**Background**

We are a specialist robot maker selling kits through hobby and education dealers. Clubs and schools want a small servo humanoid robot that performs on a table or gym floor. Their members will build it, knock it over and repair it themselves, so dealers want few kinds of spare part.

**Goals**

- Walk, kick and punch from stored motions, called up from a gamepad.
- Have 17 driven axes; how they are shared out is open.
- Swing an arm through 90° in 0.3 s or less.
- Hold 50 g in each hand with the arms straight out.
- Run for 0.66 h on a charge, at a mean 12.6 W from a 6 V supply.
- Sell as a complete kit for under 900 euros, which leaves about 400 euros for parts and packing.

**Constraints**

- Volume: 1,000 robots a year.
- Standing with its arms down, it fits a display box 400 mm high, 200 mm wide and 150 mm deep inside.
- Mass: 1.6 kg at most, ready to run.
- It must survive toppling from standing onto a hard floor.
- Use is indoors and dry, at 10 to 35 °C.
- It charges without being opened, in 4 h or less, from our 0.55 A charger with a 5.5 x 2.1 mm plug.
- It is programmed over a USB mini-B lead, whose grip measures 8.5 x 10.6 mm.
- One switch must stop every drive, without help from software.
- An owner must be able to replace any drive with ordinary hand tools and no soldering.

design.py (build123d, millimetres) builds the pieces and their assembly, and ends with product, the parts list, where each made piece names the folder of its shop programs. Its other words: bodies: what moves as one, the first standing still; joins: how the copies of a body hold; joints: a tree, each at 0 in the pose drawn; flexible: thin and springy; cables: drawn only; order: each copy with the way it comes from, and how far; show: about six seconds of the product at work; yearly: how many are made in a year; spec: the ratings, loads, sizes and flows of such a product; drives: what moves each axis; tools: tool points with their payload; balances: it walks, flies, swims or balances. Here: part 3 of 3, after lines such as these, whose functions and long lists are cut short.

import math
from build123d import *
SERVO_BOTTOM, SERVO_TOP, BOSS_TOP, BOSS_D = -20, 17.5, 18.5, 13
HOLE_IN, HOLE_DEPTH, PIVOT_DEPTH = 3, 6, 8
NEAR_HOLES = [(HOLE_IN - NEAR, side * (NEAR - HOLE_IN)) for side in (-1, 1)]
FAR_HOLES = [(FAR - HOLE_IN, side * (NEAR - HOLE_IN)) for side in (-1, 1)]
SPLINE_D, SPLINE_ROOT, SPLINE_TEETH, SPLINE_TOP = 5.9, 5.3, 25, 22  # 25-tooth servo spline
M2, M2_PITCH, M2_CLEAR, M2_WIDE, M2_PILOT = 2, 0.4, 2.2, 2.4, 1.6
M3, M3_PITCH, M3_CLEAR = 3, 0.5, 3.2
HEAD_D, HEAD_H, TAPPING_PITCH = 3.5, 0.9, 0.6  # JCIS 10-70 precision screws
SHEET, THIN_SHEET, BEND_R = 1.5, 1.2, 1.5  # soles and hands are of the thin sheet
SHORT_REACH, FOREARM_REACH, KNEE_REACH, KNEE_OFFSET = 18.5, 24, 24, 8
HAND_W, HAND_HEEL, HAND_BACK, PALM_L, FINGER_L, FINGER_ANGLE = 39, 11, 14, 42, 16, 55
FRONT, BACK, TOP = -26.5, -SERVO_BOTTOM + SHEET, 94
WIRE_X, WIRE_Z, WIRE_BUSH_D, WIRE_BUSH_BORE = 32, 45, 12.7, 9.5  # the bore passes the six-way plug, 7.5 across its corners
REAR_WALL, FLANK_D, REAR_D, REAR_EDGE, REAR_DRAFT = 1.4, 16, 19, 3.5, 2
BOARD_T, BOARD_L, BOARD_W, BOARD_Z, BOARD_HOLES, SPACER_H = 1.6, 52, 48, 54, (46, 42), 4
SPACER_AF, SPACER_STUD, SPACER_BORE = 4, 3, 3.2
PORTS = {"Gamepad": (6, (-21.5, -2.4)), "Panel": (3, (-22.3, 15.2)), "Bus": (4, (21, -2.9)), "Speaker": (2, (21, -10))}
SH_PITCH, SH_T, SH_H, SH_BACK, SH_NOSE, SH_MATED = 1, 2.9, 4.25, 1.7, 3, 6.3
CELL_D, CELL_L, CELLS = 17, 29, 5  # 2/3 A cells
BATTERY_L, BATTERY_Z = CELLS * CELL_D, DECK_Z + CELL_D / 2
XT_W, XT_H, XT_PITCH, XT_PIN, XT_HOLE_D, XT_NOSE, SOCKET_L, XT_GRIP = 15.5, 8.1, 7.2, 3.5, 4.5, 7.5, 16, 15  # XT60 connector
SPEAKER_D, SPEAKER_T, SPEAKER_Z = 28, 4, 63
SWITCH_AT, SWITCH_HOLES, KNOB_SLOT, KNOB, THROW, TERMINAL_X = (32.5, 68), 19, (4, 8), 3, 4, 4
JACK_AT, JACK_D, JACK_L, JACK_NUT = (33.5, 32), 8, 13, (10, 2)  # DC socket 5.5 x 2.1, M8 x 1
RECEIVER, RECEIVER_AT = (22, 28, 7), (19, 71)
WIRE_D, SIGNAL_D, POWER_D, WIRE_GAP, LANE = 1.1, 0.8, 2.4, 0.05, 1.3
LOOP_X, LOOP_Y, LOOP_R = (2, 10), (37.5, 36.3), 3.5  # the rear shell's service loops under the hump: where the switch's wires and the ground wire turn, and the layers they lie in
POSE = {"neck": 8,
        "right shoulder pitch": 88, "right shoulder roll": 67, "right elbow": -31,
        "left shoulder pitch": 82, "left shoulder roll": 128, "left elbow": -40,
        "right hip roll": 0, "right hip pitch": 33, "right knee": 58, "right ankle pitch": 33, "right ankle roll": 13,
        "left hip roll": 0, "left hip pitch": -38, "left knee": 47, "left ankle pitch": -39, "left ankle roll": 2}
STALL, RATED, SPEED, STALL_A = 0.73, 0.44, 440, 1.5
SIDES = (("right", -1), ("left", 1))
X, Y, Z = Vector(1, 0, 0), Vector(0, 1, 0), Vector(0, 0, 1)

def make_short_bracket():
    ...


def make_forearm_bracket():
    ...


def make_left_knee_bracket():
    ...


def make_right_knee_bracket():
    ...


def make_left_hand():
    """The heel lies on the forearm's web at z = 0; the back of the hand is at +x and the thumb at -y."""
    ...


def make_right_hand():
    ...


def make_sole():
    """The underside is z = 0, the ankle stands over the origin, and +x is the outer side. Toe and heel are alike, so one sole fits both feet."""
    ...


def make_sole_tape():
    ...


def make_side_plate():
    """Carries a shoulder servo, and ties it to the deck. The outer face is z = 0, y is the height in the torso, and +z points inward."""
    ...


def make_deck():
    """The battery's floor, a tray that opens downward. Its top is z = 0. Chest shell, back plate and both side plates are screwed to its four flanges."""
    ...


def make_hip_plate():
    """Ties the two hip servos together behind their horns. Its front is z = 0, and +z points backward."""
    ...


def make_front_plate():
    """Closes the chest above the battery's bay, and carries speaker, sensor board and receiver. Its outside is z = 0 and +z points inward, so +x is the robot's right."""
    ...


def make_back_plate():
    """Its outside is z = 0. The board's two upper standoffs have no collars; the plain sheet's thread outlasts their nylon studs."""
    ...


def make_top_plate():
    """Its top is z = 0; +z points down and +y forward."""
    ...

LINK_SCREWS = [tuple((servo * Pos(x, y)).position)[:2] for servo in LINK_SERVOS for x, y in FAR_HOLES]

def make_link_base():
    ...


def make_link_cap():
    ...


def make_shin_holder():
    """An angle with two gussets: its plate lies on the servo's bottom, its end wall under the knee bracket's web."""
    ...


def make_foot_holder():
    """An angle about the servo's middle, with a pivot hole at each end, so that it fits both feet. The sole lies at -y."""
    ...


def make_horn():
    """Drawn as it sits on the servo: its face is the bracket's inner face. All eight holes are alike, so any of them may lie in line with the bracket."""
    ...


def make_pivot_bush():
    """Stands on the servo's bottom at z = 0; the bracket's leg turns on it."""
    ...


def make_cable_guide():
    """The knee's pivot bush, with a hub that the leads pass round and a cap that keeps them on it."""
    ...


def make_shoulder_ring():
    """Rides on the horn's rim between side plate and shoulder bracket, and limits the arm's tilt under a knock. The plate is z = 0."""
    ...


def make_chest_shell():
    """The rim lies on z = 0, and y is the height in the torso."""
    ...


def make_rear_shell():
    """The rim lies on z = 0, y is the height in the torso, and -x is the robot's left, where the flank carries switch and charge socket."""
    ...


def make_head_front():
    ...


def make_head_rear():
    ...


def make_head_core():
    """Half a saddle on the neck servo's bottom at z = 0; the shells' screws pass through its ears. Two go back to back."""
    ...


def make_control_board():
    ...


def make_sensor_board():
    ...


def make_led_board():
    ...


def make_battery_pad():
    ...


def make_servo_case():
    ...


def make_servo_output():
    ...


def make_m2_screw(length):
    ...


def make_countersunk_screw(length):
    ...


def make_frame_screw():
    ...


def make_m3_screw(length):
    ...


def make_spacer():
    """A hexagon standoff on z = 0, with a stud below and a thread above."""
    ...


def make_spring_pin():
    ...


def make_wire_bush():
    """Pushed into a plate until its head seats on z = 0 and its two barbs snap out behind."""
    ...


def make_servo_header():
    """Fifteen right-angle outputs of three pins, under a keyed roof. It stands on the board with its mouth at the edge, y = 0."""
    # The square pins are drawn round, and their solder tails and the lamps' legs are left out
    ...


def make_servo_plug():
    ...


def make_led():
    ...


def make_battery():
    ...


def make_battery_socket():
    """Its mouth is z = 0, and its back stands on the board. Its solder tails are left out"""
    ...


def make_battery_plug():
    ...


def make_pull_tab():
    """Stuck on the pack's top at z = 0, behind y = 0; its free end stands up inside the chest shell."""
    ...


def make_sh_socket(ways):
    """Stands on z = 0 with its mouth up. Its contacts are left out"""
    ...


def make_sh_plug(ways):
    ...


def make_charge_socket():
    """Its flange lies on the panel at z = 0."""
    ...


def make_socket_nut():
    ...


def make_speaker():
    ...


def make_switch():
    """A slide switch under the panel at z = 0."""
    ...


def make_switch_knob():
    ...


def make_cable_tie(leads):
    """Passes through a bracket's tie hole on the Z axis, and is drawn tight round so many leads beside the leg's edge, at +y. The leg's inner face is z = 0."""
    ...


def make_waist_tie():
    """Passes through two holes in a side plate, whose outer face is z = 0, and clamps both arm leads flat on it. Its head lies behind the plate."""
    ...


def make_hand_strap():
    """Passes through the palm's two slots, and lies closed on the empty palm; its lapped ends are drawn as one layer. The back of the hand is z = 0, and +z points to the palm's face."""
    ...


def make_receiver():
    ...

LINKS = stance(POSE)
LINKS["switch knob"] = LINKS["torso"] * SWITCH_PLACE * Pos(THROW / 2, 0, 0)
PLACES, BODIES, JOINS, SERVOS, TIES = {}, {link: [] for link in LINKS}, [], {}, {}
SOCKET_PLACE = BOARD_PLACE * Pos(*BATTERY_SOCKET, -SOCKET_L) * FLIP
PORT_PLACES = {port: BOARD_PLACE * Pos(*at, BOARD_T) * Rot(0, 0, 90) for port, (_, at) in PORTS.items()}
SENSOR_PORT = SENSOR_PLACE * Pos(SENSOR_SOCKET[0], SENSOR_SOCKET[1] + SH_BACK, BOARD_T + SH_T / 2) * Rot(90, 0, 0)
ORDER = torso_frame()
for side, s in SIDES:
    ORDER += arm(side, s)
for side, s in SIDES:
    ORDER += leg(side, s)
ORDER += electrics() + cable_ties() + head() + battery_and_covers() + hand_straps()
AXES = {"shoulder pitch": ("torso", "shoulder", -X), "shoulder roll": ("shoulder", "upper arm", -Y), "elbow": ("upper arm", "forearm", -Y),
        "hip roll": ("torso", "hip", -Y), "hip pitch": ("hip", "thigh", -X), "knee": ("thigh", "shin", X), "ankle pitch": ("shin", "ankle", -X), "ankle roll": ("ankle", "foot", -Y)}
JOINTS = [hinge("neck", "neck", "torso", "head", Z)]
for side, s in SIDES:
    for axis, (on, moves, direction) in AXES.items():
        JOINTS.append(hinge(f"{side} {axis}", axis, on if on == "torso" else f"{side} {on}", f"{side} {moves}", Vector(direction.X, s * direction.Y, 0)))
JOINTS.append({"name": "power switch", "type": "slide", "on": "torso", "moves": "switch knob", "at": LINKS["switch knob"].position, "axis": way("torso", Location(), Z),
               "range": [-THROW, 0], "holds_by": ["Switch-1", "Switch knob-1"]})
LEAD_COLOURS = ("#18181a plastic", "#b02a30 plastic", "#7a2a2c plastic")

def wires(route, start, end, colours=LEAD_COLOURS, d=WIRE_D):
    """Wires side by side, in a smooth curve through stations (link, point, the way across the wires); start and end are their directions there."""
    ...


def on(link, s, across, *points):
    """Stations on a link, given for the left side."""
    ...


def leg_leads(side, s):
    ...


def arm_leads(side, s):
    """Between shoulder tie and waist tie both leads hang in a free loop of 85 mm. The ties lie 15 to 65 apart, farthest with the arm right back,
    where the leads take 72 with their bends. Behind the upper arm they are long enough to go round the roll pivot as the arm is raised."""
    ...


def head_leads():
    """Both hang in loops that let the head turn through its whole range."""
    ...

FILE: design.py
def port_point(port, out):
    """A point on a plug's axis, so far out from its back."""
    return tuple((PORT_PLACES[port] * Pos(0, 0, SH_MATED + out)).position)


def to_port(port, out, up):
    """Through a bush in the back plate, out and up from its middle, and in an arch over the board's edge down into a plug."""
    x, y, z = port_point(port, 0)
    s, x, bush_x, bush_z = math.copysign(1, x), abs(x), WIRE_X + out, WIRE_Z + up
    return on("torso", s, Z, (bush_x, BACK - 3, bush_z), (bush_x, BACK + 3, bush_z), (bush_x - 1.5, y - 3, (bush_z + z) / 2), (x + 5.5, y + 2, z), (x + 2.4, y + 3.5, z), (x, y, z))


def battery_lead(x, colour):
    """From the plug in a turn over the pack, and a second one behind it into its rear face: long enough to draw the pack out before unplugging."""
    at = (SOCKET_PLACE * Pos(x, 0, XT_GRIP)).position
    middle, radius = SOCKET_PLACE.position.X - XT_PITCH / 2 - 3.1 * POWER_D, (at.Z - BATTERY_Z) / 2
    turn = [(middle + (at.X - middle) * math.cos(a), at.Y - (at.X - middle) * math.sin(a), at.Z) for a in (k * math.pi / 4 for k in range(5))]
    drop = [(turn[-1][0], 8 + radius * math.sin(a), BATTERY_Z + radius + radius * math.cos(a)) for a in (k * math.pi / 4 for k in range(5))]
    return wires(on("torso", 1, X + Y + Z, *turn, *drop, (turn[-1][0], FRONT + CELL_L, BATTERY_Z)), -Y, -Y, [colour], POWER_D)


def panel_wires():
    """The fused plus runs to the switch and on to the charge socket's pin, the switched plus back to the plug, and ground to the socket's sleeve.
    Each wire from the plug lies in a loop under the hump, so that the shell can be held 60 mm off the back while the plug goes in or out."""
    black, red, brown = ([colour] for colour in LEAD_COLOURS)
    t = lambda *points: on("torso", 1, X + Y + Z, *points)
    x, y, z = port_point("Panel", 0)
    lug_x, lug_y, (low, high) = SWITCH_AT[0], BACK + FLANK_D - REAR_WALL - 8.7, (SWITCH_AT[1] + s * TERMINAL_X for s in (-1, 1))
    jack_x, jack_y, (sleeve, pin) = JACK_AT[0], BACK + FLANK_D - JACK_L + 2.5, (JACK_AT[1] + s * 2.75 for s in (-1, 1))

    def loop(pin, layer, turn):
        """Out of the plug toward the middle of the back, round a half circle of radius turn (upward if positive), and back."""
        at, end, level = z + pin * SH_PITCH, LOOP_X[layer], LOOP_Y[layer]
        rise = level - y
        bend = [(x - rise * (1 - math.cos(a)), y + rise * math.sin(a), at) for a in (k * math.pi / 4 for k in range(3))]
        half = [(end - abs(turn) * math.sin(a), level, at + turn * (1 - math.cos(a))) for a in (k * math.pi / 4 for k in range(5))]
        return [*bend, (x - rise - LANE, level, at), (end + LANE, level, at), *half, (end + LANE, level, at + 2 * turn), (x - rise, level, at + 2 * turn), (x - LANE, level, at + 2 * turn)]

    return [*wires(t(*loop(1, 0, LOOP_R), (25, 36, high + 4), (27, 32.8, high + 2), (28, 29.3, high + 0.5), (lug_x - 0.3, lug_y, high)), Y, X, brown, SIGNAL_D),
            *wires(t(*loop(0, 0, -LOOP_R), (25, 36, low - 1.6), (27, 32.8, low - 1), (28, 29.3, low - 0.3), (lug_x - 0.3, lug_y, low)), Y, X, red, SIGNAL_D),
            *wires(t((lug_x + 0.3, lug_y, low), (36.5, 27.6, low - 3), (38, 29, 52), (38, 28.5, 41), (jack_x + 1, jack_y, pin + 0.1)), X, -X - Z, red, SIGNAL_D),
            *wires(t(*loop(-1, 1, -LOOP_R - LANE), (25.5, 34.9, 57.6), (28.4, 33, 55.7), (31.5, 32.3, 53.7), (38, 31.5, 49), (39.5, 29, 40), (39, 27, 31.5), (jack_x + 1, jack_y, sleeve)), Y, -X, black, SIGNAL_D)]

def torso_wires():
    """The three signal cables pass beside the pads and leads that come out with the pack."""
    t = lambda across, *points: on("torso", 1, across, *points)
    cores = lambda port: (LEAD_COLOURS * 2)[:PORTS[port][0]]
    x, y, z = (SENSOR_PORT * Pos(0, 0, SH_MATED)).position
    gamepad = (t(-Y, (RECEIVER_AT[0] + RECEIVER[0] / 2, -21, 66), (34.8, -20.2, 64.3), (37.2, -19, 59), (37.4, -18.5, 51)) + t(-Y - Z, (37.5, -16, 45.6)) + t(-Z, (37.6, -10, 43.6), (37.4, 2, 43.6), (35, 11, 44.6)))
    bus = t(X, (x, y, z), (x - 0.4, y + 0.6, 49.5), (-18.4, -13, 46.8), (-19, 0, 46.8)) + t(X - Z, (-22, 7.5, 46.2)) + t(-Z, (-28.5, 12.5, 46.2))
    speaker = t(X, (-8, FRONT - 2.5, SPEAKER_Z - 11), (-10.5, FRONT - 2, 47.5), (-14.5, FRONT + 1.5, 44.5), (-17.5, -17, 43.2), (-18, 0, 42.6)) + t(X - Z, (-22, 8.5, 42.4)) + t(-Z, (-28.5, 13, 42.6))
    routes = {"Gamepad": (gamepad, X, 0, 0), "Bus": (bus, -Z, 0, 1.5), "Speaker": (speaker, -X - Z * 2, 0, -2.2)}
    cables = battery_lead(XT_PITCH / 2, LEAD_COLOURS[0]) + battery_lead(-XT_PITCH / 2, LEAD_COLOURS[1]) + panel_wires()
    for port, (route, start, out, up) in routes.items():
        cables += wires(route + [(link, point, -across) for link, point, across in to_port(port, out, up)], start, -Y, cores(port), SIGNAL_D)
    return cables


CABLES = head_leads() + torso_wires()
for side, s in SIDES:
    CABLES += arm_leads(side, s) + leg_leads(side, s)


def copies(piece, shape):
    return [place * shape for place in PLACES[piece]]


if __name__ == "__main__":
    short_bracket = make_short_bracket()
    assembly = Compound(children=[
        *copies("Deck", make_deck()),  # Deck
        *copies("Hip plate", make_hip_plate()),  # Hip plate
        *copies("Back plate", make_back_plate()),  # Back plate
        *copies("Side plate", make_side_plate()),  # Side plate
        *copies("Top plate", make_top_plate()),  # Top plate
        *copies("Front plate", make_front_plate()),  # Front plate
        *copies("Chest shell", make_chest_shell()),  # Chest shell
        *copies("Rear shell", make_rear_shell()),  # Rear shell
        *copies("Head core", make_head_core()),  # Head core
        *copies("Head front", make_head_front()),  # Head front
        *copies("Head rear", make_head_rear()),  # Head rear
        *copies("Short bracket", short_bracket),  # Short bracket
        *copies("Hip bracket", short_bracket),  # Hip bracket
        *copies("Forearm bracket", make_forearm_bracket()),  # Forearm bracket
        *copies("Left knee bracket", make_left_knee_bracket()),  # Left knee bracket
        *copies("Right knee bracket", make_right_knee_bracket()),  # Right knee bracket
        *copies("Left hand", make_left_hand()),  # Left hand
        *copies("Right hand", make_right_hand()),  # Right hand
        *copies("Sole", make_sole()),  # Sole
        *copies("Sole tape", make_sole_tape()),  # Sole tape
        *copies("Link base", make_link_base()),  # Link base
        *copies("Link cap", make_link_cap()),  # Link cap
        *copies("Shin holder", make_shin_holder()),  # Shin holder
        *copies("Foot holder", make_foot_holder()),  # Foot holder
        *copies("Horn", make_horn()),  # Horn
        *copies("Pivot bush", make_pivot_bush()),  # Pivot bush
        *copies("Cable guide", make_cable_guide()),  # Cable guide
        *copies("Shoulder ring", make_shoulder_ring()),  # Shoulder ring
        *copies("Control board", make_control_board()),  # Control board
        *copies("Sensor board", make_sensor_board()),  # Sensor board
        *copies("LED board", make_led_board()),  # LED board
        *copies("Battery pad", make_battery_pad()),  # Battery pad
        *copies("Servo case", make_servo_case()),  # Servo case
        *copies("Servo output", make_servo_output()),  # Servo output
        *copies("Servo header", make_servo_header()),  # Servo header
        *copies("Servo plug", make_servo_plug()),  # Servo plug
        *copies("LED", make_led()),  # LED
        *copies("Battery", make_battery()),  # Battery
        *copies("Battery socket", make_battery_socket()),  # Battery socket
        *copies("Battery plug", make_battery_plug()),  # Battery plug
        *copies("Pull tab", make_pull_tab()),  # Pull tab
        *copies("Charge socket", make_charge_socket()),  # Charge socket
        *copies("Socket nut", make_socket_nut()),  # Socket nut
        *copies("Gamepad socket", make_sh_socket(PORTS["Gamepad"][0])),  # Gamepad socket
        *copies("Gamepad plug", make_sh_plug(PORTS["Gamepad"][0])),  # Gamepad plug
        *copies("Panel socket", make_sh_socket(PORTS["Panel"][0])),  # Panel socket
        *copies("Panel plug", make_sh_plug(PORTS["Panel"][0])),  # Panel plug
        *copies("Bus socket", make_sh_socket(PORTS["Bus"][0])),  # Bus socket
        *copies("Sensor socket", make_sh_socket(PORTS["Bus"][0])),  # Sensor socket
        *copies("Bus plug", make_sh_plug(PORTS["Bus"][0])),  # Bus plug
        *copies("Speaker socket", make_sh_socket(PORTS["Speaker"][0])),  # Speaker socket
        *copies("Speaker plug", make_sh_plug(PORTS["Speaker"][0])),  # Speaker plug
        *copies("Speaker", make_speaker()),  # Speaker
        *copies("Switch", make_switch()),  # Switch
        *copies("Switch knob", make_switch_knob()),  # Switch knob
        *copies("Receiver", make_receiver()),  # Receiver
        *copies("Cable tie", make_cable_tie(4)),  # Cable tie
        *copies("Shoulder tie", make_cable_tie(2)),  # Shoulder tie
        *copies("Waist tie", make_waist_tie()),  # Waist tie
        *copies("Hand strap", make_hand_strap()),  # Hand strap
        *copies("Wire bush", make_wire_bush()),  # Wire bush
        *copies("Spacer", make_spacer()),  # Spacer
        *copies("Spring pin", make_spring_pin()),  # Spring pin
        *copies("Frame screw", make_frame_screw()),  # Frame screw
        *copies("Screw M2x4", make_m2_screw(4)),  # Screw M2x4
        *copies("Screw M2x6", make_m2_screw(6)),  # Screw M2x6
        *copies("Countersunk screw M2x4", make_countersunk_screw(4)),  # Countersunk screw M2x4
        *copies("Countersunk screw M2x6", make_countersunk_screw(6)),  # Countersunk screw M2x6
        *copies("Screw M3x8", make_m3_screw(8)),  # Screw M3x8
        *copies("Screw M3x14", make_m3_screw(14)),  # Screw M3x14
        *copies("Tapping screw 2x5.5", make_m2_screw(5.5)),  # Tapping screw 2x5.5
        *copies("Tapping screw 2x7", make_m2_screw(7)),  # Tapping screw 2x7
        *copies("Tapping screw 2x25", make_m2_screw(25)),  # Tapping screw 2x25
        *copies("Countersunk screw 2x5.5", make_countersunk_screw(5.5)),  # Countersunk screw 2x5.5
    ])


def made(name, material, finish, folder=None):
    return {name: {"folder": folder or name.lower().replace(" ", "_"), "material": material, "finish": finish}}


def thread(male, d, pitch, start, end):
    return {"male": male, "d": d, "pitch": pitch, "from": list(start), "to": list(end)}


def small_screw(kind, length, pitch, start=0, standard="JCIS 10-70 "):
    """Machine screws come with a nylon locking patch; tapping screws lock themselves in the plastic."""
    return {"bought": f"{standard}{kind}x{length}, cross recess 0" + ", with locking patch" * (pitch > 0), "material": "steel", "finish": "blackened steel",
            "threads": [thread(True, M2, pitch, (0, 0, start), (0, 0, -length))]}


def motion(seconds, neck, **limbs):
    """One key pose of a stored motion."""
    angles = POSE | {"neck": neck}
    for limb, values in limbs.items():
        side, kind = limb.split("_")
        angles |= {f"{side} {axis}": value for axis, value in zip(list(AXES)[0 if kind == "arm" else 3:], values)}
    return {"move": {axis: angle - POSE[axis] for axis, angle in angles.items()}, "seconds": seconds}


GUARD, PUNCH, DRAWN_BACK, ACROSS, SPREAD, CHEER = (65, 35, -60), (90, 5, 0), (-30, 45, -30), (90, 0, -80), (0, 90, 0), (0, 140, 25)
CHAMBERED, PLANTED, SET_BACK, HALF_STEP, FULL_STEP = (0, 50, 95, 45, 0), (0, 16, 13, 5, -13), (0, 41, 58, 25, 13), (5, 38, 64, 34, 8), (11, 39, 67, 36, 2)
SHOW = [motion(0.8, 0, right_arm=GUARD, left_arm=GUARD, left_leg=CHAMBERED),
        motion(0.6, 0, right_arm=PUNCH, left_arm=DRAWN_BACK, left_leg=(0, 80, 10, -30, 0), right_leg=SET_BACK),
        motion(0.6, -20, right_arm=DRAWN_BACK, left_arm=PUNCH, left_leg=CHAMBERED),
        motion(0.7, 70, right_arm=SPREAD, left_arm=ACROSS, left_leg=(12, 25, 35, 15, -25)),
        motion(0.7, 0, right_arm=GUARD, left_arm=GUARD, left_leg=PLANTED),
        motion(0.3, -30, right_arm=SPREAD, left_arm=SPREAD, left_leg=PLANTED, right_leg=HALF_STEP),
        motion(0.4, -60, right_arm=CHEER, left_arm=CHEER, left_leg=PLANTED, right_leg=FULL_STEP),
        motion(0.4, -30, right_arm=SPREAD, left_arm=SPREAD, left_leg=PLANTED, right_leg=HALF_STEP),
        motion(0.3, 0, right_arm=SPREAD, left_arm=SPREAD, left_leg=PLANTED),
        motion(0.4, 0, right_arm=SPREAD, left_arm=SPREAD, left_leg=CHAMBERED),
        motion(0.8, POSE["neck"])]

ALUMINIUM, BRIGHT, DARK = "aluminium 5052-H32", "#cfcfcc anodised aluminium", "#2a2a30 anodised aluminium"
BLACK, WHITE = "#1c1c20 plastic", "#f2f2f6 plastic"
SERVO = "robot servo VS-S092J 38 x 19 x 38.5, 4 to 9 V, 0.90 N m at 7.4 V, 180 degrees of travel, with potentiometer and three-wire lead"
SWITCH = "miniature slide switch with detent and 2 mm knob, one pole, 1 A at 30 V"
PIECES = {}
for name in ("Short bracket", "Forearm bracket", "Left knee bracket", "Right knee bracket", "Left hand", "Right hand", "Sole"):
    PIECES |= made(name, ALUMINIUM, BRIGHT)
for name in ("Deck", "Hip plate", "Back plate", "Side plate", "Top plate", "Front plate"):
    PIECES |= made(name, ALUMINIUM, DARK)
PIECES |= made("Hip bracket", ALUMINIUM, DARK, "short_bracket")
for name in ("Chest shell", "Rear shell", "Head front", "Head rear"):
    PIECES |= made(name, "ABS", WHITE)
for name in ("Link base", "Link cap", "Head core"):
    PIECES |= made(name, "ABS", BLACK)
for name in ("Shin holder", "Foot holder", "Horn"):
    PIECES |= made(name, "PA6-GF30", BLACK)
for name in ("Pivot bush", "Cable guide", "Shoulder ring"):
    PIECES |= made(name, "acetal (POM)", "#dcdcdc plastic")
for name in ("Control board", "Sensor board", "LED board"):
    PIECES |= made(name, "FR4", "green plastic")
PIECES |= made("Sole tape", "PET", "clear") | made("Battery pad", "foam", "black foam")
for name in ("Cable tie", "Shoulder tie", "Waist tie"):
    PIECES[name] = {"bought": "nylon cable tie 1.8 x 70, cut to length", "material": "PA6", "finish": "#e8e4d8 plastic", "flexible": True}
for port, (ways, _) in PORTS.items():
    PIECES[f"{port} socket"] = {"bought": f"JST SH top-entry socket BM0{ways}B-SRSS, {ways} ways, 1 A", "material": "PA6", "finish": WHITE}
    PIECES[f"{port} plug"] = {"bought": f"JST SH keyed plug SHR-0{ways}V-S-B, {ways} ways, 1 A", "material": "PA6", "finish": WHITE}

product = {
    "name": "Humanoid robot",
    "yearly": 1000,
    "balances": True,
    "pieces": PIECES | {
        "Servo case": {"bought": SERVO, "material": "PA6", "finish": "#232328 plastic", "grams": 41,
                       "threads": [thread(False, M2, M2_PITCH, (x, y, z), (x, y, z + depth)) for x, y in NEAR_HOLES + FAR_HOLES for z, depth in ((SERVO_BOTTOM, HOLE_DEPTH), (SERVO_TOP, -HOLE_DEPTH))]
                       + [thread(False, M3, M3_PITCH, (0, 0, SERVO_BOTTOM), (0, 0, SERVO_BOTTOM + PIVOT_DEPTH))]},
        "Servo output": {"bought": SERVO, "material": "PA6", "finish": BLACK, "grams": 1, "threads": [thread(False, M3, M3_PITCH, (0, 0, SPLINE_TOP), (0, 0, SPLINE_TOP - PIVOT_DEPTH))]},
        "Servo header": {"bought": "keyed right-angle pin header 3 x 15, 2.54 mm, 3 A a pin", "material": "PBT-GF30", "finish": BLACK, "grams": 4},
        "Servo plug": {"bought": "keyed servo plug, 3 contacts, 2.54 mm, 3 A", "material": "PA6", "finish": BLACK, "grams": 0.4},
        "LED": {"bought": "green LED, 4.8 mm flangeless, 20 mA", "material": "epoxy", "finish": "#6fd030 plastic", "grams": 0.1},
        "Battery": {"bought": "NiMH battery pack, 5 cells 2/3 A, 6 V 1400 mAh, with PTC resettable fuse", "finish": "#202226 plastic", "grams": 115},
        "Battery socket": {"bought": "XT60 polarised connector for boards, male, 30 A", "material": "PA6", "finish": "yellow plastic", "grams": 3.3},
        "Battery plug": {"bought": "XT60 polarised connector with grip cap, female, 30 A", "material": "PA6", "finish": "yellow plastic", "grams": 3.7},
        "Pull tab": {"bought": "self-adhesive polyester pull tab, 12 wide", "material": "PET", "finish": BLACK, "flexible": True},
        "Charge socket": {"bought": "DC panel socket 5.5 x 2.1, M8 x 1, 2 A, centre plus", "finish": BLACK, "grams": 2, "threads": [thread(True, JACK_D, 1, (0, 0, 0), (0, 0, -8))]},
        "Socket nut": {"bought": "thin panel nut M8 x 1, 10 across flats", "material": "steel", "finish": "nickel", "threads": [thread(False, JACK_D, 1, (0, 0, 0), (0, 0, JACK_NUT[1]))]},
        "Sensor socket": {"bought": "JST SH side-entry socket SM04B-SRSS, 4 ways, 1 A", "material": "PA6", "finish": WHITE},
        "Speaker": {"bought": "speaker 28 mm, 8 ohm 2 W", "finish": BLACK, "grams": 6},
        "Switch knob": {"bought": SWITCH, "finish": BLACK, "grams": 0.1},
        "Switch": {"bought": SWITCH, "finish": BLACK, "grams": 3,
                   "threads": [thread(False, M2, M2_PITCH, (s * SWITCH_HOLES / 2, 0, 0), (s * SWITCH_HOLES / 2, 0, -2)) for s in (-1, 1)]},
        "Receiver": {"bought": "2.4 GHz gamepad receiver module, 3.3 V 30 mA", "finish": BLACK, "grams": 6},
        "Hand strap": {"bought": "thin back-to-back hook-and-loop strap 10 x 100, 0.8 thick", "material": "PA6", "finish": BLACK, "grams": 0.5, "flexible": True},
        "Wire bush": {"bought": "nylon snap bush (grommet) for a 12.7 hole, bore 9.5", "material": "PA6", "finish": BLACK, "flexible": True},
        "Spacer": {"bought": "nylon hexagon standoff M2 x 4, male and female", "material": "PA6", "finish": WHITE,
                   "threads": [thread(True, M2, M2_PITCH, (0, 0, 0), (0, 0, -SPACER_STUD)), thread(False, M2, M2_PITCH, (0, 0, SPACER_H), (0, 0, SPACER_H - SPACER_BORE))]},
        "Spring pin": {"bought": "slotted spring pin ISO 8752 2 x 4", "material": "spring steel", "finish": "blackened steel"},
        "Screw M2x4": small_screw("pan head screw M2", 4, M2_PITCH),
        "Screw M2x6": small_screw("pan head screw M2", 6, M2_PITCH),
        "Countersunk screw M2x4": small_screw("countersunk screw M2", 4, M2_PITCH, -0.8),
        "Countersunk screw M2x6": small_screw("countersunk screw M2", 6, M2_PITCH, -0.8),
        "Frame screw": {"bought": "ISO7045 M2x4", "finish": "blackened steel"},
        "Screw M3x8": {"bought": "ISO7045 M3x8", "finish": "blackened steel"},  # the three ISO screws are ordered with a locking patch, which the standard's name leaves out
        "Screw M3x14": {"bought": "ISO7045 M3x14", "finish": "blackened steel"},
        "Tapping screw 2x5.5": small_screw("pan head tapping screw 2", 5.5, -TAPPING_PITCH),
        "Tapping screw 2x7": small_screw("pan head tapping screw 2", 7, -TAPPING_PITCH),
        "Tapping screw 2x25": small_screw("pan head tapping screw 2", 25, -TAPPING_PITCH, -15, standard=""),
        "Countersunk screw 2x5.5": small_screw("countersunk tapping screw 2", 5.5, -TAPPING_PITCH, -0.8),
    },
    "bodies": BODIES,
    "joins": JOINS,  # "glue" is self-adhesive film or double-sided tape; "press" on a plug is the grip of its spring contacts, which a hand pulls off
    "joints": JOINTS,
    "drives": [{"joint": axis, "by": SERVOS[axis]["copies"], "rated": RATED, "peak": STALL, "speed": SPEED, "brake": False} for axis in POSE],
    "tools": [{"on": f"{side.title()} hand-1", "at": (LINKS[f"{side} forearm"] * Pos(s * (HAND_BACK - THIN_SHEET), 0, -FOREARM_REACH - PALM_L / 2)).position, "payload_kg": 0.05} for side, s in SIDES],
    "cables": CABLES,
    "order": ORDER,
    "show": SHOW,
    "spec": {"grams": 1300, "volts": 6, "watts": 12.6, "run_hours": 0.66},
}
